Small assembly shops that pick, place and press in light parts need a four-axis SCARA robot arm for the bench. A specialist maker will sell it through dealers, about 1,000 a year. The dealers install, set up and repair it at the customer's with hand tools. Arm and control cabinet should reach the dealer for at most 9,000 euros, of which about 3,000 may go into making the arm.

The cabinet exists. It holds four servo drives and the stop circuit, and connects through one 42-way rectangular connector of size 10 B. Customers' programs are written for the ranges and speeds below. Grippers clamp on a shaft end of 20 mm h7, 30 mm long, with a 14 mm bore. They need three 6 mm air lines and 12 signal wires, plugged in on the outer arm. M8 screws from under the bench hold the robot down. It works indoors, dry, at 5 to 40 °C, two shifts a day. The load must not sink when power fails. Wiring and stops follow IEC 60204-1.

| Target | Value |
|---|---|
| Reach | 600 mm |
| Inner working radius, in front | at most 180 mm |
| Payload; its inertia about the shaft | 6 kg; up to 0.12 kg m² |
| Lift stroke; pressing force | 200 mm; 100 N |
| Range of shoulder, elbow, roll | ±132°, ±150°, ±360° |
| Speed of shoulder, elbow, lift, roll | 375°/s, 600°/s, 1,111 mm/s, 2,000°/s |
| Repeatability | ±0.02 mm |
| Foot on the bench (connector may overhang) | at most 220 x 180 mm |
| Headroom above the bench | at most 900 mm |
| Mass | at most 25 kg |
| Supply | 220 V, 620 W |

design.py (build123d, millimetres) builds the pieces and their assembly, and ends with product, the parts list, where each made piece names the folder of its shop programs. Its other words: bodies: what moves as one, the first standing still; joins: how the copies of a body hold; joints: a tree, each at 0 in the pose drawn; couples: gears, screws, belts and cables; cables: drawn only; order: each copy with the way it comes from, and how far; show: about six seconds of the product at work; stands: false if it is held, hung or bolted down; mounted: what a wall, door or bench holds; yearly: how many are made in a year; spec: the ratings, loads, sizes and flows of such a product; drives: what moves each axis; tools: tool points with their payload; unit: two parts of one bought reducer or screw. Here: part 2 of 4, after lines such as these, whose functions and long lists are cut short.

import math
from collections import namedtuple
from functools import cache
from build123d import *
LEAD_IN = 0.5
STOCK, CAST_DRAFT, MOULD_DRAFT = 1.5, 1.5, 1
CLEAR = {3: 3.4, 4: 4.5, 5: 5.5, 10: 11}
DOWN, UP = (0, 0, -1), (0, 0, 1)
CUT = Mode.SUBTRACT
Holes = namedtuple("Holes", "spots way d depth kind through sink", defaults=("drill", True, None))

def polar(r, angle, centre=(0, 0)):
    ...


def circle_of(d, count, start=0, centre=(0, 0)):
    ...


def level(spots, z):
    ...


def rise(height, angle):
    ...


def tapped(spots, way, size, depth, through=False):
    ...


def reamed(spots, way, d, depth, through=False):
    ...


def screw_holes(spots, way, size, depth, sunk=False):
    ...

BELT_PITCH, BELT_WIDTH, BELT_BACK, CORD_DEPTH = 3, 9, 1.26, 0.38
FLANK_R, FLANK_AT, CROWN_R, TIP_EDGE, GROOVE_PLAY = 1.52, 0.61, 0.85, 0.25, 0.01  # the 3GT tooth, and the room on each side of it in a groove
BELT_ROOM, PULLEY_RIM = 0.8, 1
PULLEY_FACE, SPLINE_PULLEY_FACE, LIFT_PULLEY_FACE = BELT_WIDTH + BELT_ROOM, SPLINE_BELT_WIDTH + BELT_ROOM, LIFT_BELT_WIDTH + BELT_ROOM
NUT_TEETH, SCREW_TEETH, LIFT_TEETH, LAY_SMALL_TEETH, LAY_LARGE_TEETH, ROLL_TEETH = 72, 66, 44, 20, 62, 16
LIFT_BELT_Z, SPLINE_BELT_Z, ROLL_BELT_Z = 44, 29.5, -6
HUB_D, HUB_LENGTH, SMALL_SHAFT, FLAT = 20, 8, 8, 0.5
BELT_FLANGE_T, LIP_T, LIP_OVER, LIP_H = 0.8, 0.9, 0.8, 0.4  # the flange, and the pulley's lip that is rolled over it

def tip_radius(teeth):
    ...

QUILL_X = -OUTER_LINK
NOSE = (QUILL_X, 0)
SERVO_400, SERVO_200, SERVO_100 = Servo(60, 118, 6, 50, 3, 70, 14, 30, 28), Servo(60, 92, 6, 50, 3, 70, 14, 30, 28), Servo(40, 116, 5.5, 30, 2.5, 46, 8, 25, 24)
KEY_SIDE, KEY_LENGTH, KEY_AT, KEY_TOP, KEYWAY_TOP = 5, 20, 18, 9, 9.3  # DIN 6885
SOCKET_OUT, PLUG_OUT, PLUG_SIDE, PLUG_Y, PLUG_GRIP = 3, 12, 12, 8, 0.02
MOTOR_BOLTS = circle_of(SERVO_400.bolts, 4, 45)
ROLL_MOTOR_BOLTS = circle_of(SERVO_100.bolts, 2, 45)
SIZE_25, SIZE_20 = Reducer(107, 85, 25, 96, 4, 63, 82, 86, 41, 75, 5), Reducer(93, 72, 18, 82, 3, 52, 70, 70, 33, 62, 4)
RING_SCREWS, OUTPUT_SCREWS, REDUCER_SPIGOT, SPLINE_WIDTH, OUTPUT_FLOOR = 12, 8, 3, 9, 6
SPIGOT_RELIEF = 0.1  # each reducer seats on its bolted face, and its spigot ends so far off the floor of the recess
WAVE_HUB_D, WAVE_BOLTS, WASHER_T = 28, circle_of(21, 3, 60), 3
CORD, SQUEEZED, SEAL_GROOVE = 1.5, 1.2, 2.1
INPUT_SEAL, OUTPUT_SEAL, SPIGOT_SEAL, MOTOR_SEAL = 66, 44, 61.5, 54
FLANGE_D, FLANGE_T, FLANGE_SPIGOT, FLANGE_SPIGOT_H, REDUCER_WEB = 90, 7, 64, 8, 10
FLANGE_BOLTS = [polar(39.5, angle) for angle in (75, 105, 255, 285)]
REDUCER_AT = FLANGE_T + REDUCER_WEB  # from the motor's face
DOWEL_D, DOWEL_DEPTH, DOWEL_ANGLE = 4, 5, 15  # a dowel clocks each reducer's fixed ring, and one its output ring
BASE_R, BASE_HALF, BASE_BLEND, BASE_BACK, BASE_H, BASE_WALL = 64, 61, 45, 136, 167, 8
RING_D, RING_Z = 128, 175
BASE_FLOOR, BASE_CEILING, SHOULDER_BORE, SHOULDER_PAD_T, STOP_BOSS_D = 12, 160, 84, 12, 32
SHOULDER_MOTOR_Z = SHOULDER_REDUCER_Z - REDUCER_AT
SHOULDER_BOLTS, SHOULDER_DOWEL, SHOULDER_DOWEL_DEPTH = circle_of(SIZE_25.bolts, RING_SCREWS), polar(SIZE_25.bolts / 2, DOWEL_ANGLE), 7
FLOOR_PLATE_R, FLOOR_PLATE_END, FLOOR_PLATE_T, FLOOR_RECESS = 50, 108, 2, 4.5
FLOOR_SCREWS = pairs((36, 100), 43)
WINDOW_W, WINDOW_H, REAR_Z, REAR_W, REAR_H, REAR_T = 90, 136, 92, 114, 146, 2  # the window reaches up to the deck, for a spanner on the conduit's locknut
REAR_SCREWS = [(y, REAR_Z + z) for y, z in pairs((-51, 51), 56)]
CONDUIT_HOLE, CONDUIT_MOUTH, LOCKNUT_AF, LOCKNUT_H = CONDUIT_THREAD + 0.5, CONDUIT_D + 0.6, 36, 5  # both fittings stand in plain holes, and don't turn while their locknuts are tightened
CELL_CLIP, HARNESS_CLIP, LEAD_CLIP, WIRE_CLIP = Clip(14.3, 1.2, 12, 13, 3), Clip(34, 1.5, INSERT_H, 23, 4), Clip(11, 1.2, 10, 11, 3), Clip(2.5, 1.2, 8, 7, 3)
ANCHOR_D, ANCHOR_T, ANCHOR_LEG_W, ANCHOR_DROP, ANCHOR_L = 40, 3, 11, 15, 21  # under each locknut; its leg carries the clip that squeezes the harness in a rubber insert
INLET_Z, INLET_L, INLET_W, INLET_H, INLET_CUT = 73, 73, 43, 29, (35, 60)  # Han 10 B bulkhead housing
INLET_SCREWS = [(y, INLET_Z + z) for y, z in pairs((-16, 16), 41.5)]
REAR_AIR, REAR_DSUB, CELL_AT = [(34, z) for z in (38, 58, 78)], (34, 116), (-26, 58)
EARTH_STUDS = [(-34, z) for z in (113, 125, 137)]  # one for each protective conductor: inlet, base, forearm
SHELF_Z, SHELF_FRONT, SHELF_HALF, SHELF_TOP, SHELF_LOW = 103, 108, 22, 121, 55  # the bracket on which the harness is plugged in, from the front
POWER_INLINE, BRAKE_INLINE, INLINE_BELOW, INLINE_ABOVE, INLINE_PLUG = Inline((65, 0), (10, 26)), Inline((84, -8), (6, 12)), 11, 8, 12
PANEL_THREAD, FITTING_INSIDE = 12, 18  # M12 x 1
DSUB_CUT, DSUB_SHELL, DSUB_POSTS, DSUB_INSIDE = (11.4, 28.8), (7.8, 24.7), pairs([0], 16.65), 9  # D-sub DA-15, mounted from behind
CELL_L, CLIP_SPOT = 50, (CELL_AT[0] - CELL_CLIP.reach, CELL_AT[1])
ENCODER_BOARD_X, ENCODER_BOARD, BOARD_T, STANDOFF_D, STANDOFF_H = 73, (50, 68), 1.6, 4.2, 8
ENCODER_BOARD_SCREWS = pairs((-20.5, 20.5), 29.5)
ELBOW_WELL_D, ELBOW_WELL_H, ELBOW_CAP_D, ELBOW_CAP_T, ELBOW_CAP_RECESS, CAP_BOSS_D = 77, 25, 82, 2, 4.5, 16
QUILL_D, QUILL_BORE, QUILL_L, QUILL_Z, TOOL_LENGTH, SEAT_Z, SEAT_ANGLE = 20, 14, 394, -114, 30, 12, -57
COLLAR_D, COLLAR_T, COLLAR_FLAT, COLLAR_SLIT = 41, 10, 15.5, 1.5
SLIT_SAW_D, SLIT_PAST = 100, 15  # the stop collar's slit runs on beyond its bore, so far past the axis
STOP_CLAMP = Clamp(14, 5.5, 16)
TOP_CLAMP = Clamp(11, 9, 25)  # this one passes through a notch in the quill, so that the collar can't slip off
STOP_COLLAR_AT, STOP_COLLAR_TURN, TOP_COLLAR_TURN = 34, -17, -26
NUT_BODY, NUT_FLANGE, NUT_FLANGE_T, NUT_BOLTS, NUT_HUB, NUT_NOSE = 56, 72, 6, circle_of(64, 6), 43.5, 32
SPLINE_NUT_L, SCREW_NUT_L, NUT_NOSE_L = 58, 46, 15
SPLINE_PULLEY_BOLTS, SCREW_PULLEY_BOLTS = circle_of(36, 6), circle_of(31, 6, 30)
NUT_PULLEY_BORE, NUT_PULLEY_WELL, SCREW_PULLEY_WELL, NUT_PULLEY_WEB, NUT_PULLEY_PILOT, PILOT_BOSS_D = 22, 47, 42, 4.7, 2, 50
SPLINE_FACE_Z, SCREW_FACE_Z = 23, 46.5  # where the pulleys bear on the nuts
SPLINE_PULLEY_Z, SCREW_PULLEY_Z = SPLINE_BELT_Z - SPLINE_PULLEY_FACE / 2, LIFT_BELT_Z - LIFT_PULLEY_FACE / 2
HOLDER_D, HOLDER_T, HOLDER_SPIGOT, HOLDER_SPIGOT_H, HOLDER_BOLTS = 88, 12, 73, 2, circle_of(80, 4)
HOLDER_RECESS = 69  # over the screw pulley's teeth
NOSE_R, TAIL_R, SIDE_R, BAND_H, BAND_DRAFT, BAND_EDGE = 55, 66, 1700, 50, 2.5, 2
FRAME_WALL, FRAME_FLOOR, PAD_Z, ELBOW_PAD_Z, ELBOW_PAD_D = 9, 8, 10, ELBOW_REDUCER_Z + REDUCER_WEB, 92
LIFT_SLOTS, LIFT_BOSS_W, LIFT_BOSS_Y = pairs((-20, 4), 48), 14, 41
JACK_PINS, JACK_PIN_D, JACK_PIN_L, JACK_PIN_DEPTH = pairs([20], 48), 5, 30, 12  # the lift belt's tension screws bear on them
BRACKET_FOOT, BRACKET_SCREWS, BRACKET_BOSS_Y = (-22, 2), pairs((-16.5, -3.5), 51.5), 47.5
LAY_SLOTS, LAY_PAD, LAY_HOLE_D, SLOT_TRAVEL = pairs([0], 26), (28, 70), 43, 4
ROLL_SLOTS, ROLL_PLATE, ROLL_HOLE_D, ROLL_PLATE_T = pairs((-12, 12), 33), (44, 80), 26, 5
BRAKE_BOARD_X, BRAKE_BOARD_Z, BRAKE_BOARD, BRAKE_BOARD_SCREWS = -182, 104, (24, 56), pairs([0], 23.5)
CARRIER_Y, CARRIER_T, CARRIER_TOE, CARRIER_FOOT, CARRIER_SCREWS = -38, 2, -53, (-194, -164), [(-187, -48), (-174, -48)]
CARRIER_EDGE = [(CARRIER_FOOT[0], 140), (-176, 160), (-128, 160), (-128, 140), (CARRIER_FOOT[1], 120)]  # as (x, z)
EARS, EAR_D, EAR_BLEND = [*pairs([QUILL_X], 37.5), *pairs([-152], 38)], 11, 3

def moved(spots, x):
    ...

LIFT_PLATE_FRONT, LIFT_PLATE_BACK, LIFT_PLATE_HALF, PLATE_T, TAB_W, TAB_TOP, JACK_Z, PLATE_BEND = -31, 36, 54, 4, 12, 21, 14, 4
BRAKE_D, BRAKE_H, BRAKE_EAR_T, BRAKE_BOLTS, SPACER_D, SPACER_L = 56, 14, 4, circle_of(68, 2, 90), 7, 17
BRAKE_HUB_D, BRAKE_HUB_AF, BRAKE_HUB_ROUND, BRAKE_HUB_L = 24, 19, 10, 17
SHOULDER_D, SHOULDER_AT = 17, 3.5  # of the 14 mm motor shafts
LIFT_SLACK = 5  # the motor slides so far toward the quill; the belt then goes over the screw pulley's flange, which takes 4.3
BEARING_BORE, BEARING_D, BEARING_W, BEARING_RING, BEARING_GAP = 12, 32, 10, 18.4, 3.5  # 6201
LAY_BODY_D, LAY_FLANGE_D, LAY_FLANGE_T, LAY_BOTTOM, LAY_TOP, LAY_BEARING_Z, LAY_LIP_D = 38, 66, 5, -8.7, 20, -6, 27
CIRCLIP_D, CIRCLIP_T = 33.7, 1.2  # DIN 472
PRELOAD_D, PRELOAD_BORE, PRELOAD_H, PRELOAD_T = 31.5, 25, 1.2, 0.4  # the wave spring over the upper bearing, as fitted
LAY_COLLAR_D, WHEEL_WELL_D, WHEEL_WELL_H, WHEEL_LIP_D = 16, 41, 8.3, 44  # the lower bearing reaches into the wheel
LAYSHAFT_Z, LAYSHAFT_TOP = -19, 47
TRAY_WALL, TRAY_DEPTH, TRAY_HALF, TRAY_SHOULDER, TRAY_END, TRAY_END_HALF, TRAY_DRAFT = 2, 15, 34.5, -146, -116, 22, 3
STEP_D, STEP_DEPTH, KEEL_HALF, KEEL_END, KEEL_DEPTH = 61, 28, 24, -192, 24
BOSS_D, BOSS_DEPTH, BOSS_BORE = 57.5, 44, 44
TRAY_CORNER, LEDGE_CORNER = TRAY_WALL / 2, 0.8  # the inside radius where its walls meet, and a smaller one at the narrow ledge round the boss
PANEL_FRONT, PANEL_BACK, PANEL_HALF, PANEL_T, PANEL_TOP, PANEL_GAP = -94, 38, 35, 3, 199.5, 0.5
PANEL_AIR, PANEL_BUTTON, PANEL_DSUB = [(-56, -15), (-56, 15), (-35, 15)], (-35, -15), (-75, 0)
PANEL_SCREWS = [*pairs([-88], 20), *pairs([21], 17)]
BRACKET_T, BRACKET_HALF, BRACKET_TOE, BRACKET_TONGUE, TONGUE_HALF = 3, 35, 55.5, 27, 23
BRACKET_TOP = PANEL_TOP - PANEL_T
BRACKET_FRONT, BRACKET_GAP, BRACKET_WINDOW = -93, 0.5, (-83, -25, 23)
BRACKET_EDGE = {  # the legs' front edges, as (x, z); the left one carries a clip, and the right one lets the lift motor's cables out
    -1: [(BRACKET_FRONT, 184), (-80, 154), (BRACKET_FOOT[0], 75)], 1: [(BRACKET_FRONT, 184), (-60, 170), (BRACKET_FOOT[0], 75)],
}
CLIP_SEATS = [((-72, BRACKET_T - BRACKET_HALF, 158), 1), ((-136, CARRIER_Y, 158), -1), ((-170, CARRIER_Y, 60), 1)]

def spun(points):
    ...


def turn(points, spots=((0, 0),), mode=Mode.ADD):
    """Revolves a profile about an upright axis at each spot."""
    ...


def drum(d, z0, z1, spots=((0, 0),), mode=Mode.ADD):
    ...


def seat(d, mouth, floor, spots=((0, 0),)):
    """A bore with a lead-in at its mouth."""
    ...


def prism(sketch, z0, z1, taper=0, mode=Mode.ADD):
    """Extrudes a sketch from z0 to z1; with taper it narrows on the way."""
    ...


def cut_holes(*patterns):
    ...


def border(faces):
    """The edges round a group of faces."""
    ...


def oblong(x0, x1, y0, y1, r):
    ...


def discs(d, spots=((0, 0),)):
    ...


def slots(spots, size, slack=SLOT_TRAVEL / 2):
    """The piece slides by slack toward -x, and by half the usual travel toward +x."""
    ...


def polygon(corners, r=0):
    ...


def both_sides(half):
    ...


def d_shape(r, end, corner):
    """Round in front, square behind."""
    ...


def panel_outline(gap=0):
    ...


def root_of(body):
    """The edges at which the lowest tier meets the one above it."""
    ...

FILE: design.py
@cache
def tray(wall):
    """The belt cover's outer body, or with wall the room inside it."""
    half = TRAY_HALF - wall
    with BuildSketch() as plan:
        with BuildLine():
            FilletPolyline(*both_sides([(QUILL_X, -half), (TRAY_SHOULDER - wall / 5, -half), (TRAY_END - wall, -TRAY_END_HALF + wall * 0.7)]), radius=6 - wall)
            ThreePointArc((QUILL_X, half), (QUILL_X - half, 0), (QUILL_X, -half))
        make_face()
    with BuildPart() as tier:
        prism(oblong(QUILL_X, KEEL_END - wall, wall - KEEL_HALF, KEEL_HALF - wall, 6 - wall), wall - TRAY_DEPTH, wall - STEP_DEPTH, 6)
        fall = math.degrees(math.atan2(STEP_DEPTH - KEEL_DEPTH, KEEL_END - QUILL_X - STEP_D / 2))
        split(bisect_by=Plane((KEEL_END, 0, wall - KEEL_DEPTH), z_dir=(-math.sin(math.radians(fall)), 0, math.cos(math.radians(fall)))))
        prism(discs(STEP_D - 2 * wall, [NOSE]), wall - TRAY_DEPTH, wall - STEP_DEPTH, TRAY_DRAFT)
        fillet([edge for edge in tier.edges(Select.NEW) if edge.bounding_box().size.Z > TRAY_DEPTH / 2], EAR_BLEND + wall)
        if wall:
            fillet(border([face for face in tier.faces() if face.normal_at().Z < -0.9]), LEDGE_CORNER)
    with BuildPart() as body:
        prism(plan.sketch, 0, wall - TRAY_DEPTH, TRAY_DRAFT)
        if wall:
            fillet(body.edges().group_by(Axis.Z)[0], TRAY_CORNER)
        add(tier.part)
        fillet(root_of(body), TRAY_CORNER + wall / 2)
        prism(discs(BOSS_D - 2 * wall, [NOSE]), wall - STEP_DEPTH, wall - BOSS_DEPTH, MOULD_DRAFT)
        if wall:
            fillet(body.edges().group_by(Axis.Z)[0], TRAY_CORNER)
        else:
            fillet(root_of(body), LEDGE_CORNER)
        prism(discs(EAR_D + 0.6, EARS), 0, -TRAY_DEPTH, MOULD_DRAFT, CUT if wall else Mode.ADD)
        if not wall:
            fillet([edge for edge in body.edges(Select.NEW) if edge.bounding_box().size.Z > TRAY_DEPTH / 2], EAR_BLEND)
            tip = QUILL_X - TRAY_HALF  # of the rib on the nose
            rib = Plane.XZ * polygon([(tip + 6, 0), (tip - 1.5, 0), (tip - 1, -11), (tip + 5, -STEP_DEPTH), (tip + 6, -STEP_DEPTH)])
            with BuildPart() as fin:
                extrude(rib, 3, both=True)
                prism(oblong(tip - 5, tip + 10, -1.4, 1.4, 0), 0, -STEP_DEPTH, MOULD_DRAFT, Mode.INTERSECT)
            add(fin.part)
    return body.part


EAR_POCKET = [(0, 0), (CLEAR[3] / 2, 0), (CLEAR[3] / 2 + 0.05, -TRAY_WALL), (3.3, -TRAY_WALL), (3.55, -TRAY_DEPTH), (0, -TRAY_DEPTH)]
BOSS_MOUTH = [(0, TRAY_WALL - BOSS_DEPTH), (BOSS_BORE / 2 + 0.1, TRAY_WALL - BOSS_DEPTH), (BOSS_BORE / 2, -BOSS_DEPTH), (0, -BOSS_DEPTH)]


def make_belt_cover():
    with BuildPart() as cover:
        add(tray(0))
        add(tray(TRAY_WALL), mode=CUT)
        turn(EAR_POCKET, EARS, CUT)
        turn(BOSS_MOUTH, [NOSE], CUT)
    return cover.part


# ---- Turned pieces: profiles as (r, z), a third number breaks the corner ----
FLANGE_TOP, SEAL_Z = FLANGE_T + FLANGE_SPIGOT_H, FLANGE_T + 3.5
FLANGE_OUTSIDE = [(FLANGE_D / 2, 0, LEAD_IN), (FLANGE_D / 2, FLANGE_T, LEAD_IN), (FLANGE_SPIGOT / 2 - 0.02, FLANGE_T), (FLANGE_SPIGOT / 2 - 0.02, FLANGE_TOP, LEAD_IN)]
FLANGE_INSIDE = [(SERVO_400.pilot / 2, FLANGE_TOP, LEAD_IN), (SERVO_400.pilot / 2, 0, LEAD_IN)]
FLANGE_GROOVES = [(SPIGOT_SEAL, SEAL_Z, SEAL_Z + SEAL_GROOVE), (FLANGE_SPIGOT - 0.8, FLANGE_T, FLANGE_T + 1.5)]  # for the O-ring; the shoulder's relief
FLANGE_HOLES = [tapped(level(MOTOR_BOLTS, 0), UP, 4, FLANGE_T, True), screw_holes(level(FLANGE_BOLTS, 0), UP, 4, FLANGE_T)]


def make_motor_flange():
    with BuildPart() as flange:
        turn(FLANGE_OUTSIDE + FLANGE_INSIDE)
        for d, z0, z1 in FLANGE_GROOVES:
            turn([(d / 2, z0), (FLANGE_SPIGOT, z0), (FLANGE_SPIGOT, z1), (d / 2, z1)], mode=CUT)
        seal_groove(MOTOR_SEAL, 0, 1)
        cut_holes(*FLANGE_HOLES)
    return flange.part


RING_LOW, RING_TOP, RING_FLOOR = BASE_H - SHOULDER_MOTOR_Z, RING_Z - SHOULDER_MOTOR_Z, REDUCER_AT - SPIGOT_RELIEF
RING_OUTSIDE = [(SHOULDER_BORE / 2 - 0.02, 0, LEAD_IN), (SHOULDER_BORE / 2 - 0.02, RING_LOW), (RING_D / 2, RING_LOW, LEAD_IN), (RING_D / 2, RING_TOP, LEAD_IN)]
RING_INSIDE = [(SIZE_25.spigot / 2, RING_TOP, LEAD_IN), (SIZE_25.spigot / 2, RING_FLOOR), (SERVO_400.pilot / 2, RING_FLOOR, LEAD_IN), (SERVO_400.pilot / 2, 0, LEAD_IN)]
RING_HOLES = {
    "motor": tapped(level(MOTOR_BOLTS, 0), UP, 4, 9),
    "reducer": screw_holes(level(SHOULDER_BOLTS, RING_LOW), UP, 4, RING_TOP - RING_LOW),
    "dowel": reamed(level([SHOULDER_DOWEL], RING_LOW), UP, DOWEL_D, RING_TOP - RING_LOW, True),
}


def make_shoulder_flange():
    """The ring between base and arm. It carries the shoulder's motor and reducer, which lift out of the base with it; its origin is the motor's."""
    with BuildPart() as flange:
        turn(RING_OUTSIDE + RING_INSIDE)
        seal_groove(MOTOR_SEAL, 0, 1)
        cut_holes(*RING_HOLES.values())
    return flange.part


HOLDER_OUTSIDE = [(HOLDER_SPIGOT / 2 - 0.02, -HOLDER_SPIGOT_H, LEAD_IN), (HOLDER_SPIGOT / 2 - 0.02, 0), (HOLDER_D / 2, 0, LEAD_IN), (HOLDER_D / 2, HOLDER_T, LEAD_IN)]
HOLDER_INSIDE = [(NUT_BODY / 2, HOLDER_T, LEAD_IN), (NUT_BODY / 2, 0), (HOLDER_RECESS / 2, 0), (HOLDER_RECESS / 2, -HOLDER_SPIGOT_H, LEAD_IN)]
HOLDER_HOLES = [tapped(level(NUT_BOLTS, HOLDER_T), DOWN, 4, HOLDER_T, True), screw_holes(level(HOLDER_BOLTS, HOLDER_T), DOWN, 4, HOLDER_T)]
HOLDER_FLATS = 74  # so that the spline belt can be changed over it


def make_nut_holder():
    with BuildPart() as holder:
        turn(HOLDER_OUTSIDE + HOLDER_INSIDE)
        prism(Rot(0, 0, 45) * oblong(-HOLDER_FLATS / 2, HOLDER_FLATS / 2, -HOLDER_FLATS / 2, HOLDER_FLATS / 2, 0), -HOLDER_SPIGOT_H, HOLDER_T, mode=Mode.INTERSECT)
        cut_holes(*HOLDER_HOLES)
    return holder.part


def tooth(play=0):
    """The 3GT form. It stands on the Y axis and points toward -x: two flanks, struck from the belt's land, and a crown that touches both."""
    flank, crown = FLANK_R + play, CROWN_R + play
    blend = math.degrees(math.acos(FLANK_AT / (FLANK_R - CROWN_R)))
    root, middle, top = (polar(flank, 90 + angle, (0, -FLANK_AT)) for angle in (-10, 0, blend))
    with BuildSketch() as sketch:
        with BuildLine():
            ThreePointArc(root, middle, top)
            ThreePointArc(top, (-rise(FLANK_AT, blend) - crown, 0), (top[0], -top[1]))
            ThreePointArc(*((x, -y) for x, y in (top, middle, root)))
            Line((root[0], -root[1]), root)
        make_face()
    return sketch.sketch


@cache
def toothed(teeth):
    """The section of a 3GT pulley; the teeth's tips are rounded so that they don't chafe the belt."""
    tip, groove = tip_radius(teeth), tooth(GROOVE_PLAY)
    with BuildSketch() as wheel:
        Circle(tip)
        with PolarLocations(tip, teeth):
            add(groove, mode=CUT)
        fillet([corner for corner in wheel.vertices() if math.hypot(corner.X, corner.Y) > tip - TIP_EDGE], TIP_EDGE)
    return wheel.sketch


def cut_teeth(teeth, face=PULLEY_FACE, z=0):
    prism(discs(2 * rim_radius(teeth)) - toothed(teeth), z, z + face, mode=CUT)


def rim_radius(teeth):
    return round(tip_radius(teeth) + 1.5, 1)


def lip(bore, rolled):
    """The corners of the lip round a pulley's bore that holds its flange: as turned, or rolled over."""
    r = bore / 2
    neck, head = r + LIP_T, r + LIP_T + LIP_OVER
    if rolled:
        return [(r, -BELT_FLANGE_T - LIP_H), (head, -BELT_FLANGE_T - LIP_H), (head, -BELT_FLANGE_T), (neck, -BELT_FLANGE_T), (neck, 0)]
    end = round(-BELT_FLANGE_T - LIP_H * (head**2 - r**2) / (neck**2 - r**2), 2)
    return [(r, end), (neck, end), (neck, 0)]


RIM_TOP, SPLINE_SEAT, SCREW_SEAT = PULLEY_FACE + PULLEY_RIM, SPLINE_FACE_Z - SPLINE_PULLEY_Z, SCREW_FACE_Z - SCREW_PULLEY_Z
SPLINE_WEB_Z, SCREW_WEB_Z, SCREW_PULLEY_TOP = SPLINE_SEAT + NUT_PULLEY_WEB, SCREW_SEAT - NUT_PULLEY_WEB, SCREW_SEAT + NUT_PULLEY_PILOT
NUT_PULLEY_INSIDE = [
    (NUT_PULLEY_WELL / 2, SPLINE_PULLEY_FACE, LEAD_IN), (NUT_PULLEY_WELL / 2, SPLINE_WEB_Z), (NUT_PULLEY_BORE / 2, SPLINE_WEB_Z),
    (NUT_PULLEY_BORE / 2, SPLINE_SEAT), (NUT_HUB / 2, SPLINE_SEAT), (NUT_HUB / 2, 0, LEAD_IN), (NUT_PULLEY_WELL / 2, 0),
]
SCREW_PULLEY_BOSS = [(PILOT_BOSS_D / 2, LIFT_PULLEY_FACE), (PILOT_BOSS_D / 2, SCREW_PULLEY_TOP)]
SCREW_PULLEY_INSIDE = [
    (NUT_HUB / 2, SCREW_PULLEY_TOP, LEAD_IN), (NUT_HUB / 2, SCREW_SEAT), (NUT_PULLEY_BORE / 2, SCREW_SEAT),
    (NUT_PULLEY_BORE / 2, SCREW_WEB_Z), (SCREW_PULLEY_WELL / 2, SCREW_WEB_Z),
]
NUT_PULLEY_HOLES = screw_holes(level(SPLINE_PULLEY_BOLTS, SPLINE_WEB_Z), DOWN, 5, NUT_PULLEY_WEB)
SCREW_PULLEY_HOLES = screw_holes(level(SCREW_PULLEY_BOLTS, SCREW_WEB_Z), UP, 5, NUT_PULLEY_WEB)


def rim_of(teeth, face=PULLEY_FACE, z=0):
    return [(tip_radius(teeth), z), (tip_radius(teeth), z + face)]


def make_nut_pulley(rolled=True):
    """On the spline nut. Its top is open, so that the belt slides on between the frame's posts."""
    with BuildPart() as pulley:
        turn(lip(NUT_PULLEY_WELL, rolled) + rim_of(NUT_TEETH, SPLINE_PULLEY_FACE) + NUT_PULLEY_INSIDE)
        cut_teeth(NUT_TEETH, SPLINE_PULLEY_FACE)
        cut_holes(NUT_PULLEY_HOLES)
    return pulley.part


def make_screw_pulley(rolled=True):
    """Under the screw nut. Its flange leaves 3.9 mm to the frame's posts, where the slack belt needs 2.4."""
    with BuildPart() as pulley:
        turn(lip(SCREW_PULLEY_WELL, rolled) + rim_of(SCREW_TEETH, LIFT_PULLEY_FACE) + SCREW_PULLEY_BOSS + SCREW_PULLEY_INSIDE)
        cut_teeth(SCREW_TEETH, LIFT_PULLEY_FACE)
        cut_holes(SCREW_PULLEY_HOLES)
    return pulley.part


def bored(d, length):
    return [(d / 2, length, LEAD_IN), (d / 2, 0, LEAD_IN)]


def set_screw_holes(d, bore, z, angles):
    return [tapped([(*polar(d / 2, angle), z)], (*polar(-1, angle), 0), 4, (d - bore) / 2 + 1, True) for angle in angles]


def hub_holes(face):
    return set_screw_holes(HUB_D, SMALL_SHAFT, face + (HUB_LENGTH + PULLEY_RIM) / 2, (0, 90))


WHEEL_L, WHEEL_HOLES, PINION_HOLES = PULLEY_FACE + HUB_LENGTH, hub_holes(PULLEY_FACE), hub_holes(SPLINE_PULLEY_FACE)


def wheel_lip(rolled):
    """The wheel hangs hub downward, so its flange lies on the hub's side."""
    return [(r, PULLEY_FACE - z) for r, z in reversed(lip(WHEEL_LIP_D, rolled))]


def make_layshaft_wheel(rolled=True):
    with BuildPart() as wheel:
        hub = [(WHEEL_LIP_D / 2, RIM_TOP), (HUB_D / 2, RIM_TOP), (HUB_D / 2, WHEEL_L, LEAD_IN)]
        turn(rim_of(LAY_LARGE_TEETH) + wheel_lip(rolled) + hub + bored(SMALL_SHAFT, WHEEL_L))
        drum(WHEEL_WELL_D, 0, WHEEL_WELL_H, mode=CUT)
        seat(SMALL_SHAFT, WHEEL_WELL_H, RIM_TOP)
        cut_teeth(LAY_LARGE_TEETH)
        cut_holes(*WHEEL_HOLES)
    return wheel.part


def cut_keyway(z0, z1):
    prism(oblong(0, KEYWAY_TOP, -KEY_SIDE / 2, KEY_SIDE / 2, 0), z0, z1, mode=CUT)


BRAKE_HUB_OUTSIDE = [(BRAKE_HUB_D / 2, 0, LEAD_IN), (BRAKE_HUB_D / 2, BRAKE_HUB_L, LEAD_IN)]
BRAKE_HUB_SQUARE = BRAKE_HUB_L - BRAKE_HUB_ROUND
BRAKE_HUB_HOLES = set_screw_holes(BRAKE_HUB_D, SERVO_200.shaft, BRAKE_HUB_L - BRAKE_HUB_ROUND / 2, (90, 180))


def make_brake_hub():
    with BuildPart() as hub:
        turn(BRAKE_HUB_OUTSIDE + bored(SERVO_200.shaft, BRAKE_HUB_L))
        with BuildSketch():
            Circle(BRAKE_HUB_D)
            Rectangle(BRAKE_HUB_AF, BRAKE_HUB_AF, rotation=45, mode=CUT)
        extrude(amount=BRAKE_HUB_SQUARE, mode=CUT)
        cut_keyway(0, BRAKE_HUB_L)
        cut_holes(*BRAKE_HUB_HOLES)
    return hub.part


SPACER_OUTSIDE = [(SPACER_D / 2, 0, 0.3), (SPACER_D / 2, SPACER_L, 0.3)]


def make_brake_spacer():
    with BuildPart() as spacer:
        turn(SPACER_OUTSIDE + [(CLEAR[4] / 2, SPACER_L), (CLEAR[4] / 2, 0)])
    return spacer.part


LAY_FLANGE_TOP, CIRCLIP_Z, LAY_STACK_TOP = PAD_Z + LAY_FLANGE_T, LAY_BEARING_Z - CIRCLIP_T, LAY_BEARING_Z + 2 * BEARING_W + BEARING_GAP
LAY_OUTSIDE = [(LAY_BODY_D / 2, LAY_BOTTOM, LEAD_IN), (LAY_BODY_D / 2, PAD_Z), (LAY_FLANGE_D / 2, PAD_Z), (LAY_FLANGE_D / 2, LAY_FLANGE_TOP), (LAY_BODY_D / 2, LAY_FLANGE_TOP), (LAY_BODY_D / 2, LAY_TOP, LEAD_IN)]
LAY_SEAT_D, LAY_LIP_Z = BEARING_D + 0.01, LAY_STACK_TOP + PRELOAD_H  # H7: the outer rings slide in, and the wave spring takes up the bearings' play
LAY_INSIDE = [(LAY_LIP_D / 2, LAY_TOP), (LAY_LIP_D / 2, LAY_LIP_Z), (LAY_SEAT_D / 2, LAY_LIP_Z), (LAY_SEAT_D / 2, LAY_BOTTOM, LEAD_IN)]
LAY_HALF = LAY_BODY_D / 2 + 0.5


def make_layshaft_housing():
    with BuildPart() as housing:
        turn(LAY_OUTSIDE + LAY_INSIDE)
        drum(CIRCLIP_D, CIRCLIP_Z, LAY_BEARING_Z + 0.1, mode=CUT)
        prism(oblong(-LAY_HALF, LAY_HALF, -LAY_FLANGE_D, LAY_FLANGE_D, 0), LAY_BOTTOM, LAY_TOP, mode=Mode.INTERSECT)
        prism(slots(LAY_SLOTS, 4), PAD_Z, LAY_FLANGE_TOP, mode=CUT)
    return housing.part


LAY_COLLAR_Z, JOURNAL_R, LEAD_R, SLIP_R = LAY_BEARING_Z + BEARING_W, BEARING_BORE / 2 + 0.003, BEARING_BORE / 2 - 0.1, SMALL_SHAFT / 2 - 0.015  # k5 under the bearings
WHEEL_SEAT_Z, PINION_SEAT_Z = ROLL_BELT_Z + PULLEY_FACE / 2 - WHEEL_WELL_H, SPLINE_PULLEY_Z - PULLEY_RIM

LAYSHAFT_OUTSIDE = [
    (SLIP_R, LAYSHAFT_Z, LEAD_IN), (SLIP_R, WHEEL_SEAT_Z), (LEAD_R, WHEEL_SEAT_Z, LEAD_IN), (LEAD_R, LAY_BEARING_Z - 1), (JOURNAL_R, LAY_BEARING_Z), (JOURNAL_R, LAY_COLLAR_Z),
    (LAY_COLLAR_D / 2, LAY_COLLAR_Z), (LAY_COLLAR_D / 2, LAY_COLLAR_Z + BEARING_GAP),
    (JOURNAL_R, LAY_COLLAR_Z + BEARING_GAP), (JOURNAL_R, LAY_STACK_TOP), (LEAD_R, LAY_STACK_TOP + 1), (LEAD_R, PINION_SEAT_Z, LEAD_IN), (SLIP_R, PINION_SEAT_Z), (SLIP_R, LAYSHAFT_TOP, LEAD_IN),
]


def make_layshaft():
    with BuildPart() as shaft:
        turn(LAYSHAFT_OUTSIDE + [(0, LAYSHAFT_TOP), (0, LAYSHAFT_Z)])
        for end in (LAYSHAFT_Z, LAYSHAFT_TOP - HUB_LENGTH):
            prism(oblong(SMALL_SHAFT / 2 - FLAT, SMALL_SHAFT, -SMALL_SHAFT, SMALL_SHAFT, 0), end, end + HUB_LENGTH, mode=CUT)
    return shaft.part


COLLAR_OUTSIDE = [(COLLAR_D / 2, 0, LEAD_IN), (COLLAR_D / 2, COLLAR_T, LEAD_IN)]
COLLAR_REACH = COLLAR_D / 2 - 1  # where the screw's holes begin, outside the rim


def collar_holes(clamp):
    return [
        Holes([(clamp.x, COLLAR_REACH, COLLAR_T / 2)], (0, -1, 0), CLEAR[4], COLLAR_REACH, sink=(7.5, COLLAR_REACH - clamp.seat)),
        tapped([(clamp.x, 0, COLLAR_T / 2)], (0, -1, 0), 4, COLLAR_REACH, True),
    ]


def collar(clamp, flat):
    with BuildPart() as ring:
        turn(COLLAR_OUTSIDE + bored(QUILL_D, COLLAR_T))
        prism(oblong(0, COLLAR_D, -COLLAR_SLIT / 2, COLLAR_SLIT / 2, 0), 0, COLLAR_T, mode=CUT)
        if flat:
            prism(oblong(-COLLAR_D, COLLAR_D, -COLLAR_D, -COLLAR_FLAT, 0), 0, COLLAR_T, mode=CUT)
            with Locations((SLIT_SAW_D / 2 - SLIT_PAST, 0, COLLAR_T / 2)):
                Cylinder(SLIT_SAW_D / 2, COLLAR_SLIT, rotation=(90, 0, 0), mode=CUT)
        cut_holes(*collar_holes(clamp))
    return ring.part


def make_top_collar():
    return collar(TOP_CLAMP, False)


def make_stop_collar():
    return collar(STOP_CLAMP, True)


# ---- Sheet pieces ----
def plate(sketch, thickness, *holes):
    with BuildPart() as sheet:
        prism(sketch, 0, thickness)
        cut_holes(*holes)
    return sheet.part


def belt_flange_flat(teeth, bore):
    return discs(2 * rim_radius(teeth)) - discs(bore + 2 * LIP_T + 0.2)


def make_nut_pulley_flange():
    return plate(belt_flange_flat(NUT_TEETH, NUT_PULLEY_WELL), BELT_FLANGE_T)


def make_screw_pulley_flange():
    return plate(belt_flange_flat(SCREW_TEETH, SCREW_PULLEY_WELL), BELT_FLANGE_T)


def make_wheel_flange():
    return plate(belt_flange_flat(LAY_LARGE_TEETH, WHEEL_LIP_D), BELT_FLANGE_T)


def dsub_cutout(x, y):
    with BuildSketch() as cutout:
        with Locations((x, y)):
            RectangleRounded(*DSUB_CUT, 2)
            SlotCenterPoint((0, 0), DSUB_POSTS[1], 3.2)
    return cutout.sketch


def floor_plate_flat():
    with BuildSketch() as flat:
        add(d_shape(FLOOR_PLATE_R, FLOOR_PLATE_END, 9))
        add(discs(CLEAR[4], FLOOR_SCREWS), mode=CUT)
        add(discs(STANDOFF_D, moved(ENCODER_BOARD_SCREWS, ENCODER_BOARD_X)), mode=CUT)
    return flat.sketch


def make_floor_plate():
    return plate(floor_plate_flat(), FLOOR_PLATE_T)


def rear_panel_flat():
    """Drawn as (y, z) of the base."""
    w, h = INLET_CUT
    with BuildSketch() as flat:
        add(oblong(-REAR_W / 2, REAR_W / 2, REAR_Z - REAR_H / 2, REAR_Z + REAR_H / 2, 5))
        add(oblong(-w / 2, w / 2, INLET_Z - h / 2, INLET_Z + h / 2, 2), mode=CUT)
        add(discs(CLEAR[4], [*REAR_SCREWS, *INLET_SCREWS]), mode=CUT)
        add(discs(4, EARTH_STUDS), mode=CUT)
        add(discs(CLEAR[3], [CLIP_SPOT]), mode=CUT)
        add(discs(PANEL_THREAD + 0.3, REAR_AIR), mode=CUT)
        add(dsub_cutout(*REAR_DSUB), mode=CUT)
    return flat.sketch


def make_rear_panel():
    return plate(rear_panel_flat(), REAR_T)


def inline_outline(inline, grow=0):
    (x, y), (w, h) = inline
    return oblong(x - w / 2 - grow, x + w / 2 + grow, y - h / 2 - grow, y + h / 2 + grow, 0.5)


def shelf_openings():
    return inline_outline(POWER_INLINE, 0.1) + inline_outline(BRAKE_INLINE, 0.1)


SHELF_SCREWS = [(y, z) for y, z in INLET_SCREWS if z > SHELF_Z]
SHELF_FACE = Plane((SHELF_FRONT + REAR_T, 0, 0), x_dir=UP, z_dir=(-1, 0, 0))


def make_connector_bracket():
    """A Z section under the inlet's upper nuts; it has the base's origin."""
    t = REAR_T
    back, front, shelf = BASE_BACK - t / 2, SHELF_FRONT + t / 2, SHELF_Z + t / 2
    with BuildPart() as sheet:
        with BuildSketch(Plane.XZ):
            with BuildLine():
                FilletPolyline((front, SHELF_LOW), (front, shelf), (back, shelf), (back, SHELF_TOP), radius=1.5 * t)
            trace(line_width=t)
        extrude(amount=SHELF_HALF, both=True)
        extrude(SHELF_FACE * shelf_openings(), t, dir=(-1, 0, 0), mode=CUT)
        cut_holes(screw_holes([(BASE_BACK, y, z) for y, z in SHELF_SCREWS], (-1, 0, 0), 4, t))
    return sheet.part


def standoff_of(clip):
    """From a clip's seat to the middle of its loop."""
    return clip.d / 2 + clip.wall


ANCHOR_FACE = -standoff_of(HARNESS_CLIP)
ANCHOR_BEND, ANCHOR_LEG = ANCHOR_FACE + ANCHOR_T, [-HARNESS_CLIP.reach + side * ANCHOR_LEG_W / 2 for side in (-1, 1)]
ANCHOR_HOLES = tapped([(ANCHOR_FACE, -HARNESS_CLIP.reach, -ANCHOR_DROP)], (-1, 0, 0), HARNESS_CLIP.screw, ANCHOR_T, True)


def anchor_flat(leg=0):
    """A ring with an ear; with leg: the blank, its leg unfolded to that length."""
    outer, inner = ANCHOR_LEG
    with BuildSketch() as flat:
        Circle(ANCHOR_D / 2)
        add(polygon([(ANCHOR_BEND - leg, inner), (ANCHOR_BEND - leg, outer), (0, outer), (ANCHOR_D / 4, inner + ANCHOR_T), (ANCHOR_BEND + ANCHOR_T, inner + ANCHOR_T), (ANCHOR_BEND + ANCHOR_T, inner)]))
        Circle(CONDUIT_HOLE / 2, mode=CUT)
    return flat.sketch


def make_harness_anchor():
    """Its origin is on the conduit's axis, in the face that the locknut presses home."""
    t = ANCHOR_T
    with BuildPart() as sheet:
        prism(anchor_flat(), -t, 0)
        with BuildSketch(Plane.XZ.offset(HARNESS_CLIP.reach)):
            with BuildLine():
                FilletPolyline((ANCHOR_BEND + t, -t / 2), (ANCHOR_FACE - t / 2, -t / 2), (ANCHOR_FACE - t / 2, -ANCHOR_L), radius=1.5 * t)
            trace(line_width=t)
        extrude(amount=ANCHOR_LEG_W / 2, both=True)
        cut_holes(ANCHOR_HOLES)
    return sheet.part


def wave_washer_flat():
    return discs(WAVE_HUB_D + 2) - discs(CLEAR[4]) - discs(CLEAR[3], WAVE_BOLTS)


def make_wave_washer():
    return plate(wave_washer_flat(), WASHER_T)


def elbow_cap_flat():
    return discs(ELBOW_CAP_D) - discs(CLEAR[4])


def make_elbow_cap():
    return plate(elbow_cap_flat(), ELBOW_CAP_T)


def user_panel_flat():
    with BuildSketch() as flat:
        add(panel_outline())
        Circle(CONDUIT_HOLE / 2, mode=CUT)
        add(discs(PANEL_THREAD + 0.3, [*PANEL_AIR, PANEL_BUTTON]), mode=CUT)
        add(dsub_cutout(*PANEL_DSUB), mode=CUT)
    return flat.sketch


USER_PANEL_HOLES = Holes(level(PANEL_SCREWS, PANEL_T), DOWN, CLEAR[3], PANEL_T, sink=(6.8, 0))


def make_user_panel():
    return plate(user_panel_flat(), PANEL_T, USER_PANEL_HOLES)


def roll_plate_flat():
    w, h = ROLL_PLATE
    with BuildSketch() as flat:
        RectangleRounded(w, h, 4)
        Circle(SERVO_100.pilot / 2 + 0.1, mode=CUT)
        add(slots(ROLL_SLOTS, 4), mode=CUT)
    return flat.sketch


ROLL_PLATE_HOLES = tapped(level(ROLL_MOTOR_BOLTS, ROLL_PLATE_T), DOWN, 4, ROLL_PLATE_T, True)


def make_roll_motor_plate():
    return plate(roll_plate_flat(), ROLL_PLATE_T, ROLL_PLATE_HOLES)


def lift_plate_flat(tab=0):
    """With tab: the blank, its two tabs unfolded to that length."""
    with BuildSketch() as flat:
        Polygon(*both_sides([(LIFT_PLATE_FRONT, -LIFT_PLATE_HALF), (LIFT_PLATE_BACK + tab, -LIFT_PLATE_HALF)]), align=None)
        fillet(flat.vertices().group_by(Axis.X)[0], 4)
        if tab:
            add(oblong(LIFT_PLATE_BACK, LIFT_PLATE_BACK + tab, TAB_W - LIFT_PLATE_HALF, LIFT_PLATE_HALF - TAB_W, 0), mode=CUT)
        Circle(SERVO_200.pilot / 2 + 0.1, mode=CUT)
        add(slots(LIFT_SLOTS, 4, LIFT_SLACK) + slots(JACK_PINS, JACK_PIN_D, LIFT_SLACK), mode=CUT)
    return flat.sketch


TAB_X = LIFT_PLATE_BACK + PLATE_BEND + PLATE_T
JACK_SPOTS = [(TAB_X, y, JACK_Z) for _, y in JACK_PINS]  # above the frame's rim, where a driver reaches them from behind
JACK_L = 25
JACK_OUT = JACK_PINS[0][0] + JACK_PIN_D / 2 + JACK_L - TAB_X
LIFT_PLATE_HOLES = [tapped(level(MOTOR_BOLTS + BRAKE_BOLTS, PLATE_T), DOWN, 4, PLATE_T, True), tapped(JACK_SPOTS, (-1, 0, 0), 4, PLATE_T, True)]


def make_lift_motor_plate():
    with BuildPart() as sheet:
        prism(lift_plate_flat(), 0, PLATE_T)
        with BuildSketch(*(Plane.XZ.offset(y) for _, y, _ in JACK_SPOTS)):
            with Locations((LIFT_PLATE_BACK, PLATE_T + PLATE_BEND)):
                Circle(PLATE_BEND + PLATE_T)
                Circle(PLATE_BEND, mode=CUT)
                Rectangle(TAB_TOP, TAB_TOP, align=(Align.MIN, Align.MAX), mode=Mode.INTERSECT)
            with Locations((TAB_X, TAB_TOP)):
                Rectangle(PLATE_T, TAB_TOP - PLATE_T - PLATE_BEND, align=Align.MAX)
        extrude(amount=TAB_W / 2, both=True)
        cut_holes(*LIFT_PLATE_HOLES)
    return sheet.part


def on_side(spots, side):
    return [spot for spot in spots if spot[1] * side > 0]


def clip_hole(k, clip, depth):
    (x, y, z), tab = CLIP_SEATS[k]
    return tapped([(x, y, z + tab * clip.reach)], (0, -1, 0), clip.screw, depth, True)


def bracket_holes(side):
    return [tapped(level(on_side(PANEL_SCREWS, side), BRACKET_TOP), DOWN, 3, BRACKET_T, True)] + [clip_hole(0, LEAD_CLIP, BRACKET_T)] * (side < 0)


def bracket_openings():
    x0, x1, half = BRACKET_WINDOW
    return oblong(x0, x1, -half, half, 3) + discs(CONDUIT_HOLE)


def bracket_tongue(side):
    return oblong(-BRACKET_TONGUE, BRACKET_TONGUE, -TONGUE_HALF, TONGUE_HALF, 3) & oblong(-5, BRACKET_TONGUE, side * BRACKET_GAP, side * BRACKET_HALF, 0)


def bracket(side):
    """A Z section on one side of the elbow motor; it has the frame's origin."""
    t, (front, back) = BRACKET_T, BRACKET_FOOT
    leg, low, high = side * (BRACKET_HALF - t / 2), BAND_H + t / 2, BRACKET_TOP - t / 2
    with BuildPart() as sheet:
        with BuildSketch(Plane.YZ.offset(BRACKET_FRONT)):
            with BuildLine():
                FilletPolyline((side * BRACKET_TOE, low), (leg, low), (leg, high), (side * BRACKET_GAP, high), radius=1.5 * t)
            trace(line_width=t)
        extrude(amount=back - BRACKET_FRONT, dir=(1, 0, 0))
        with BuildSketch(Plane.XZ):
            Polygon((BRACKET_FRONT, BAND_H), (front, BAND_H), *BRACKET_EDGE[side][::-1], align=None)
        extrude(amount=BRACKET_TOE, both=True, mode=CUT)
        prism(bracket_tongue(side), BRACKET_TOP - t, BRACKET_TOP)
        prism(bracket_openings(), BRACKET_TOP - t, BRACKET_TOP, mode=CUT)
        drum(CLEAR[4], BAND_H, BAND_H + t, on_side(BRACKET_SCREWS, side), CUT)
        cut_holes(*bracket_holes(side))
    return sheet.part


def make_left_bracket():
    return bracket(-1)


def make_right_bracket():
    return bracket(1)


CARRIER_HOLES = [clip_hole(1, LEAD_CLIP, CARRIER_T), clip_hole(2, WIRE_CLIP, CARRIER_T)]
CARRIER_STANDOFFS = [(BRAKE_BOARD_X, BRAKE_BOARD_Z + z) for _, z in BRAKE_BOARD_SCREWS]


def make_board_carrier():
    """An angle on the frame's wall, with an arm for the clip over the roll motor; it has the frame's origin."""
    t, (front, back) = CARRIER_T, CARRIER_FOOT
    leg, low, root = CARRIER_Y - t / 2, BAND_H + t / 2, BAND_H + 3 * t
    with BuildPart() as sheet:
        with BuildSketch(Plane.YZ.offset(front)):
            with BuildLine():
                FilletPolyline((CARRIER_TOE, low), (leg, low), (leg, root), radius=1.5 * t)
            trace(line_width=t)
        extrude(amount=back - front, dir=(1, 0, 0))
        with BuildSketch(Plane.XZ.offset(-CARRIER_Y)):
            Polygon((back, root), *CARRIER_EDGE[::-1], (front, root), align=None)
            add(discs(STANDOFF_D, CARRIER_STANDOFFS), mode=CUT)
        extrude(amount=t, dir=(0, -1, 0))
        drum(CLEAR[4], BAND_H, BAND_H + t, CARRIER_SCREWS, CUT)
        cut_holes(*CARRIER_HOLES)
    return sheet.part


def bare_board(size, screws):
    return plate(oblong(-size[0] / 2, size[0] / 2, -size[1] / 2, size[1] / 2, 0) - discs(3.2, screws), BOARD_T)


def make_encoder_board():
    return bare_board(ENCODER_BOARD, ENCODER_BOARD_SCREWS)


def make_brake_board():
    return bare_board(BRAKE_BOARD, BRAKE_BOARD_SCREWS)


# ---- Bought: servo motors. Origin in the flange's face, shaft along +z, sockets toward +x ----
def servo_sockets(servo):
    """Where the power and the encoder socket stand, and on the roll motor that of its brake."""
    spots = [(PLUG_Y, servo.encoder + 10), (-PLUG_Y, servo.encoder / 2)] + [(-PLUG_Y, servo.encoder + 50)] * (servo == SERVO_100)
    return [(servo.side / 2, y, z - servo.length) for y, z in spots]


POWER_KEY, ENCODER_KEY, BRAKE_KEY = range(3)


def keyed_socket(kind, spot=(0, 0, 0), mode=Mode.ADD):
    """Power is round with a flat, the encoder's an oblong and the brake's a blade, each with a corner off: no plug goes on another's socket."""
    with BuildSketch() as section:
        if kind == POWER_KEY:
            Circle(4)
            add(oblong(3, 5, -5, 5, 0), mode=CUT)
        else:
            Rectangle(*((5, 9.5) if kind == ENCODER_KEY else (3.5, 12)))
            chamfer(section.vertices().sort_by_distance((5, 5))[0], 1.5)
            if mode == CUT:
                offset(amount=-PLUG_GRIP)
    extrude(Plane.YZ.shift_origin((0, *spot[1:])).offset(spot[0]) * section.sketch, SOCKET_OUT + 4, dir=(1, 0, 0), mode=mode)


def servo_section(servo):
    half = servo.side / 2
    with BuildSketch() as section:
        Rectangle(servo.side, servo.side)
        for x, y in circle_of(servo.bolts, 4, 45):
            add(oblong(x - math.copysign(4.5, x), math.copysign(2 * half, x), y - math.copysign(4.5, y), math.copysign(2 * half, y), 4), mode=CUT)
    return section.sketch


def journal(servo):
    return SHOULDER_D if servo.shaft > SMALL_SHAFT else SMALL_SHAFT


def servo_stator(servo, bolts):
    tail = servo.encoder - servo.length
    with BuildPart() as stator:
        prism(oblong(-servo.side / 2, servo.side / 2, -servo.side / 2, servo.side / 2, 0) & discs(servo.side * 4 / 3 + 1), -servo.flange, 0)
        prism(servo_section(servo), tail, -servo.flange)
        turn([(0, 0), (servo.pilot / 2 - 0.01, 0), (servo.pilot / 2 - 0.01, servo.spigot, LEAD_IN), (0, servo.spigot)])
        drum(servo.side / 2 + 1, tail + 10, -12, mode=CUT)
        drum(journal(servo) + 0.06, tail, servo.spigot, mode=CUT)
        drum(CLEAR[4], -servo.flange, 0, bolts, CUT)
        for kind, spot in zip((POWER_KEY, BRAKE_KEY), servo_sockets(servo)[::2]):
            keyed_socket(kind, spot)
    return stator.part


def servo_encoder(servo):
    tail = servo.encoder - servo.length
    with BuildPart() as encoder:
        prism(servo_section(servo), -servo.length, tail)
        drum(servo.side * 0.7, 3 - servo.length, tail, mode=CUT)
        keyed_socket(ENCODER_KEY, servo_sockets(servo)[ENCODER_KEY])
    return encoder.part


def servo_rotor(servo, end_screw=False):
    tail, r, neck, core = servo.encoder - servo.length, servo.shaft / 2 - 0.005, journal(servo) / 2 - 0.005, servo.side / 4
    with BuildPart() as rotor:
        turn([(0, tail - 10), (neck, tail - 10), (neck, SHOULDER_AT), (0, SHOULDER_AT)])
        turn([(0, 0), (r, 0), (r, servo.reach, LEAD_IN), (0, servo.reach)])
        drum(2 * core, tail + 10.1, -12.1)  # magnets
        drum(servo.side * 0.6, tail - 10, tail - 8.5)  # code disc
        if servo.shaft > SMALL_SHAFT:
            with BuildSketch(Plane.YZ.offset(KEY_TOP - KEY_SIDE)):
                with Locations((0, KEY_AT)):
                    SlotOverall(KEY_LENGTH, KEY_SIDE, rotation=90)
            extrude(amount=KEY_SIDE, mode=CUT)
        else:
            prism(oblong(servo.shaft / 2 - FLAT, servo.shaft, -servo.shaft, servo.shaft, 0), 2 * servo.spigot, servo.reach, mode=CUT)
        if end_screw:
            cut_holes(tapped([(0, 0, servo.reach)], DOWN, 4, 11))
    return rotor.part


def make_key():
    with BuildPart() as key:
        with BuildSketch(Plane.YZ.offset(KEY_TOP - KEY_SIDE)):
            SlotOverall(KEY_LENGTH, KEY_SIDE, rotation=90)
        extrude(amount=KEY_SIDE)
    return key.part


PLUG_EXIT = ((SOCKET_OUT + PLUG_OUT) / 2, 0, -12)


def motor_plug(kind):
    with BuildPart() as plug:
        prism(oblong(SOCKET_OUT - 2, PLUG_OUT, -PLUG_SIDE / 2, PLUG_SIDE / 2, 1.5), -8, 8)
        drum(7.5, PLUG_EXIT[2], -8, [PLUG_EXIT[:2]])
        keyed_socket(kind, mode=CUT)
    return plug.part


# ---- Bought: strain wave reducers. Origin in the input face, output toward +z ----
SPLINE_TOP = SPLINE_WIDTH + 1
WAVE_TOP = SERVO_400.reach - REDUCER_AT


def seal_groove(bore, face, way):
    r, floor = (bore + CORD) / 2, face + way * SQUEEZED
    turn([(r - SEAL_GROOVE / 2, face), (r + SEAL_GROOVE / 2, face), (r + SEAL_GROOVE / 2, floor), (r - SEAL_GROOVE / 2, floor)], mode=CUT)


def rollers(size, play):
    """The vee in which the crossed rollers run, as corners of a profile."""
    r, z = size.race / 2 + play, (SPLINE_TOP + size.ring) / 2
    return [(r, z - 3), (r + 3, z), (r, z + 3)]


def circular_spline(size):
    spigot, bore = size.spigot / 2 - 0.01, size.flex / 2 + 0.1
    with BuildPart() as ring:
        turn([(bore, 0), (spigot, 0, LEAD_IN), (spigot, REDUCER_SPIGOT), (size.outside / 2, REDUCER_SPIGOT), (size.outside / 2, SPLINE_TOP), (bore, SPLINE_TOP)])
        seal_groove(INPUT_SEAL, -SPIGOT_RELIEF, 1)
        drum(CLEAR[size.screw], 0, SPLINE_TOP, circle_of(size.bolts, RING_SCREWS), CUT)
        drum(DOWEL_D + 0.01, 0, SPLINE_TOP, [polar(size.bolts / 2, DOWEL_ANGLE)], CUT)
    return ring.part


def bearing_outer_ring(size, hole):
    bore = size.race / 2 + 0.03
    with BuildPart() as ring:
        turn([(size.outside / 2, SPLINE_TOP), (bore, SPLINE_TOP), *rollers(size, 0.03), (bore, size.ring), (size.outside / 2, size.ring, LEAD_IN)])
        drum(hole, SPLINE_TOP, size.ring, circle_of(size.bolts, RING_SCREWS), CUT)
    return ring.part


def output_holes(size):
    return tapped(level(circle_of(size.output_bolts, OUTPUT_SCREWS, 22.5), size.length), DOWN, size.output_screw, 12)


def output_ring(size):
    r, race, bore, floor = size.output / 2 - 0.01, size.race / 2 - 0.01, size.flex / 2 + 1, size.length - OUTPUT_FLOOR
    step = [(race, size.ring + 0.4), (r, size.ring + 0.4)] if race < r else []
    with BuildPart() as ring:
        turn([(bore, SPLINE_TOP + 0.4), (race, SPLINE_TOP + 0.4), *rollers(size, -0.01), *step, (r, size.length, LEAD_IN), (12, size.length), (12, floor), (bore, floor)])
        seal_groove(OUTPUT_SEAL, size.length, -1)
        cut_holes(output_holes(size))
        drum(DOWEL_D, size.length - DOWEL_DEPTH, size.length, [(size.output_bolts / 2, 0)], CUT)
    return ring.part


def flexspline(size):
    r, floor = size.flex / 2, size.length - OUTPUT_FLOOR
    with BuildPart() as cup:
        turn([(r - 0.8, 0.5), (r, 0.5), (r, floor, 1), (12, floor), (12, floor - 2), (r - 0.8, floor - 2)])
    return cup.part


WAVE_HOLES = tapped(level(WAVE_BOLTS, WAVE_TOP), DOWN, 3, 9)


def wave_generator(size):
    cam, hub, bore, low = size.flex / 2 - 0.85, WAVE_HUB_D / 2, SERVO_400.shaft / 2, KEY_AT - KEY_LENGTH / 2 - REDUCER_AT
    with BuildPart() as generator:
        turn([(bore, low, LEAD_IN), (hub, low), (hub, 1), (cam, 1), (cam, SPLINE_TOP, LEAD_IN), (hub, SPLINE_TOP), (hub, WAVE_TOP), (bore, WAVE_TOP)])
        cut_keyway(low, WAVE_TOP)
        cut_holes(WAVE_HOLES)
    return generator.part


# ---- Bought: ball screw spline. The nuts' origin is the seat of their flange ----
SPLINE_BODY, SCREW_BODY = (-20, NUT_FLANGE_T), (-HOLDER_T, 14)
SPLINE_FACE, SCREW_FACE = SPLINE_FACE_Z - PAD_Z, SCREW_FACE_Z - BAND_H - HOLDER_T
SPLINE_NOSE_Z, SCREW_NOSE_Z = SPLINE_FACE - SPLINE_NUT_L + NUT_NOSE_L, SCREW_FACE + SCREW_NUT_L - NUT_NOSE_L  # the shoulders on which the buffers stand
BALL_TRACKS = circle_of(QUILL_D + 1.4, 2)


def races(body, play):
    """Two rows of balls, as corners of a profile."""
    r = NUT_HUB / 2 + play
    return [corner for z in (body[0] + 5, body[1] - 5) for corner in ((r, z - 2), (r + 2, z), (r, z + 2))]


def nut_housing(body):
    r, bore = NUT_BODY / 2 - 0.01, NUT_HUB / 2 + 0.03
    with BuildPart() as ring:
        turn([(r, body[0], LEAD_IN), (bore, body[0]), *races(body, 0.03), (bore, body[1]), (r, body[1])])
        turn([(r - 1, 0), (NUT_FLANGE / 2, 0), (NUT_FLANGE / 2, NUT_FLANGE_T, LEAD_IN), (r - 1, NUT_FLANGE_T)])
        drum(CLEAR[4], 0, NUT_FLANGE_T, NUT_BOLTS, CUT)
    return ring.part


SPLINE_NUT_HOLES = tapped(level(SPLINE_PULLEY_BOLTS, SPLINE_FACE), DOWN, 5, 9)
SCREW_NUT_HOLES = tapped(level(SCREW_PULLEY_BOLTS, SCREW_FACE), UP, 5, 9)


def make_spline_nut():
    r, bore, end = NUT_HUB / 2 - 0.01, QUILL_D / 2 + 0.03, SPLINE_FACE - SPLINE_NUT_L
    with BuildPart() as nut:
        turn([(bore, end), (NUT_NOSE / 2, end, LEAD_IN), (NUT_NOSE / 2, SPLINE_NOSE_Z), (r, SPLINE_NOSE_Z), *races(SPLINE_BODY, -0.01), (r, SPLINE_FACE, LEAD_IN), (bore, SPLINE_FACE)])
        drum(2.94, end, SPLINE_FACE, BALL_TRACKS)  # the rows of balls, as ribs
        cut_holes(SPLINE_NUT_HOLES)
    return nut.part


def make_screw_nut():
    r, bore, end = NUT_HUB / 2 - 0.01, QUILL_D / 2 + 0.03, SCREW_FACE + SCREW_NUT_L
    with BuildPart() as nut:
        turn([(bore, SCREW_FACE), (r, SCREW_FACE, LEAD_IN), *races(SCREW_BODY, -0.01), (r, SCREW_NOSE_Z), (NUT_NOSE / 2, SCREW_NOSE_Z), (NUT_NOSE / 2, end, LEAD_IN), (bore, end)])
        cut_holes(SCREW_NUT_HOLES)
    return nut.part


def make_quill():
    """Tool end: 20 h7 with a 1 mm flat and a 3 mm, 90 degree seat."""
    with BuildPart() as quill:
        turn([(QUILL_D / 2, 0, LEAD_IN), (QUILL_D / 2, QUILL_L, LEAD_IN), (QUILL_BORE / 2, QUILL_L), (QUILL_BORE / 2, 0)])  # without its helical ball track
        drum(3, 0, QUILL_L, BALL_TRACKS, CUT)  # they run out at both ends, so that it passes through the nuts either way
        with Locations(Rot(0, 0, TOP_COLLAR_TURN) * Pos(TOP_CLAMP.x, 0, QUILL_L - COLLAR_T / 2)):
            Cylinder(2.05, QUILL_D, rotation=(90, 0, 0), mode=CUT)  # the notch for the top collar's screw
        prism(Rot(0, 0, SEAT_ANGLE) * oblong(-QUILL_D, 1 - QUILL_D / 2, -QUILL_D, QUILL_D, 0), TOOL_LENGTH / 3, 2 * TOOL_LENGTH / 3, mode=CUT)
        with Locations(Plane((*polar(QUILL_D / 2, SEAT_ANGLE), SEAT_Z), z_dir=(*polar(-1, SEAT_ANGLE), 0)).location):
            add(spun([(0, 0), (1.5, 0), (0, 1.5)]), mode=CUT)
    return quill.part


# ---- Bought: brake, pulleys, belts, bearings ----
def make_brake():
    """Origin in the face of its ears."""
    with BuildPart() as brake:
        drum(BRAKE_D, -BRAKE_H, 0)
        with BuildSketch():
            for spot in BRAKE_BOLTS:
                SlotCenterPoint((0.8 * spot[0], 0.8 * spot[1]), spot, 9)
        extrude(amount=-BRAKE_EAR_T)
        drum(BRAKE_HUB_D + 2, -BRAKE_H, 0, mode=CUT)
        drum(BRAKE_D - 9.9, -10, -6, mode=CUT)
        drum(CLEAR[4], -BRAKE_EAR_T, 0, BRAKE_BOLTS, CUT)
    return brake.part


def make_brake_disc():
    with BuildPart() as disc:
        with BuildSketch(Plane.XY.offset(-9.95)):
            Circle(BRAKE_D / 2 - 5)
            Rectangle(BRAKE_HUB_AF + 0.06, BRAKE_HUB_AF + 0.06, rotation=45, mode=CUT)
        extrude(amount=3.9)
    return disc.part


def stock_pulley(teeth, face, bore, hub, length):
    """A catalogue pulley with both its flanges; z = 0 is where its teeth begin."""
    rim, top = max(rim_radius(teeth), HUB_D / 2), face + PULLEY_RIM
    with BuildPart() as pulley:
        drum(2 * rim, -PULLEY_RIM, 0)
        drum(2 * tip_radius(teeth), 0, face)
        drum(2 * rim, face, top)
        turn([(0, top), (hub / 2, top), (hub / 2, length, LEAD_IN), (0, length)])
        seat(bore, -PULLEY_RIM, length)
        seat(bore, length, 0)
        cut_teeth(teeth, face)
        if bore > SMALL_SHAFT:
            cut_keyway(-PULLEY_RIM, length)
        else:
            cut_holes(*hub_holes(face))
    return pulley.part


def belt(large, small, span, width=BELT_WIDTH):
    """Round a pulley at the origin and a smaller one along +x; its teeth are drawn on the free runs."""
    a, b = tip_radius(large), tip_radius(small)
    angle = math.degrees(math.acos((a - b) / span))

    def loop(grow):
        p, q = polar(a + grow, angle), polar(b + grow, angle, (span, 0))
        with BuildSketch() as sketch:
            with BuildLine():
                ThreePointArc(p, (-a - grow, 0), (p[0], -p[1]))
                Line((p[0], -p[1]), (q[0], -q[1]))
                ThreePointArc((q[0], -q[1]), (span + b + grow, 0), q)
                Line(q, p)
            make_face()
        return sketch.sketch

    start, free, form = polar(a, angle), math.sqrt(span**2 - (a - b) ** 2), tooth()
    spots = [polar(k * BELT_PITCH, angle - 90, start) for k in range(4, int(free / BELT_PITCH) - 2)]
    with BuildPart() as band:
        with BuildSketch():
            add(loop(BELT_BACK))
            add(loop(0), mode=CUT)
            with Locations(*(Pos(x, side * y) * Rot(0, 0, side * angle) for x, y in spots for side in (-1, 1))):
                add(form)
        extrude(amount=width / 2, both=True)
    return band.part


def tube(outside, bore, height, edge=0):
    corner = (edge,) if edge else ()
    with BuildPart() as ring:
        turn([(bore / 2, 0), (outside / 2, 0, *corner), (outside / 2, height, *corner), (bore / 2, height)])
    return ring.part


def ball_race(play):
    """The balls, as a ridge on the inner ring that runs in the outer"""
    r, z = BEARING_RING / 2 + play, BEARING_W / 2
    return [(r, 0), (r, z - 1), (r + 1, z), (r, z + 1), (r, BEARING_W)]


def make_inner_ring():
    with BuildPart() as ring:
        turn([*ball_race(0), (BEARING_BORE / 2, BEARING_W, 0.3), (BEARING_BORE / 2, 0, 0.3)])
    return ring.part


def make_outer_ring():
    with BuildPart() as ring:
        turn([*ball_race(0.05), (BEARING_D / 2, BEARING_W, 0.3), (BEARING_D / 2, 0, 0.3)])
    return ring.part


def make_circlip():
    with BuildPart() as clip:
        add(tube(CIRCLIP_D, LAY_LIP_D, CIRCLIP_T))
        prism(oblong(0, CIRCLIP_D, -3, 3, 0), 0, CIRCLIP_T, mode=CUT)
    return clip.part

def make_preload_spring():
    """Three waves, drawn 0.3 higher than their room."""
    r, crest = (PRELOAD_D + PRELOAD_BORE) / 4, (PRELOAD_H + 0.3 - PRELOAD_T) / 2
    with BuildPart() as spring:
        for angle in range(0, 360, 15):
            with BuildSketch(Plane.XZ.rotated((0, 0, angle))):
                with Locations((r, PRELOAD_H / 2 + crest * math.sin(math.radians(3 * angle)))):
                    Rectangle((PRELOAD_D - PRELOAD_BORE) / 2, PRELOAD_T)
        loft()
    return spring.part


def buffer(outside, on, height):
    """A urethane sleeve, which is stretched over what carries it."""
    return tube(outside, on - 0.5, height)


def o_ring(bore):
    with BuildPart() as ring:
        Torus((bore + CORD) / 2, CORD / 2)
    return ring.part
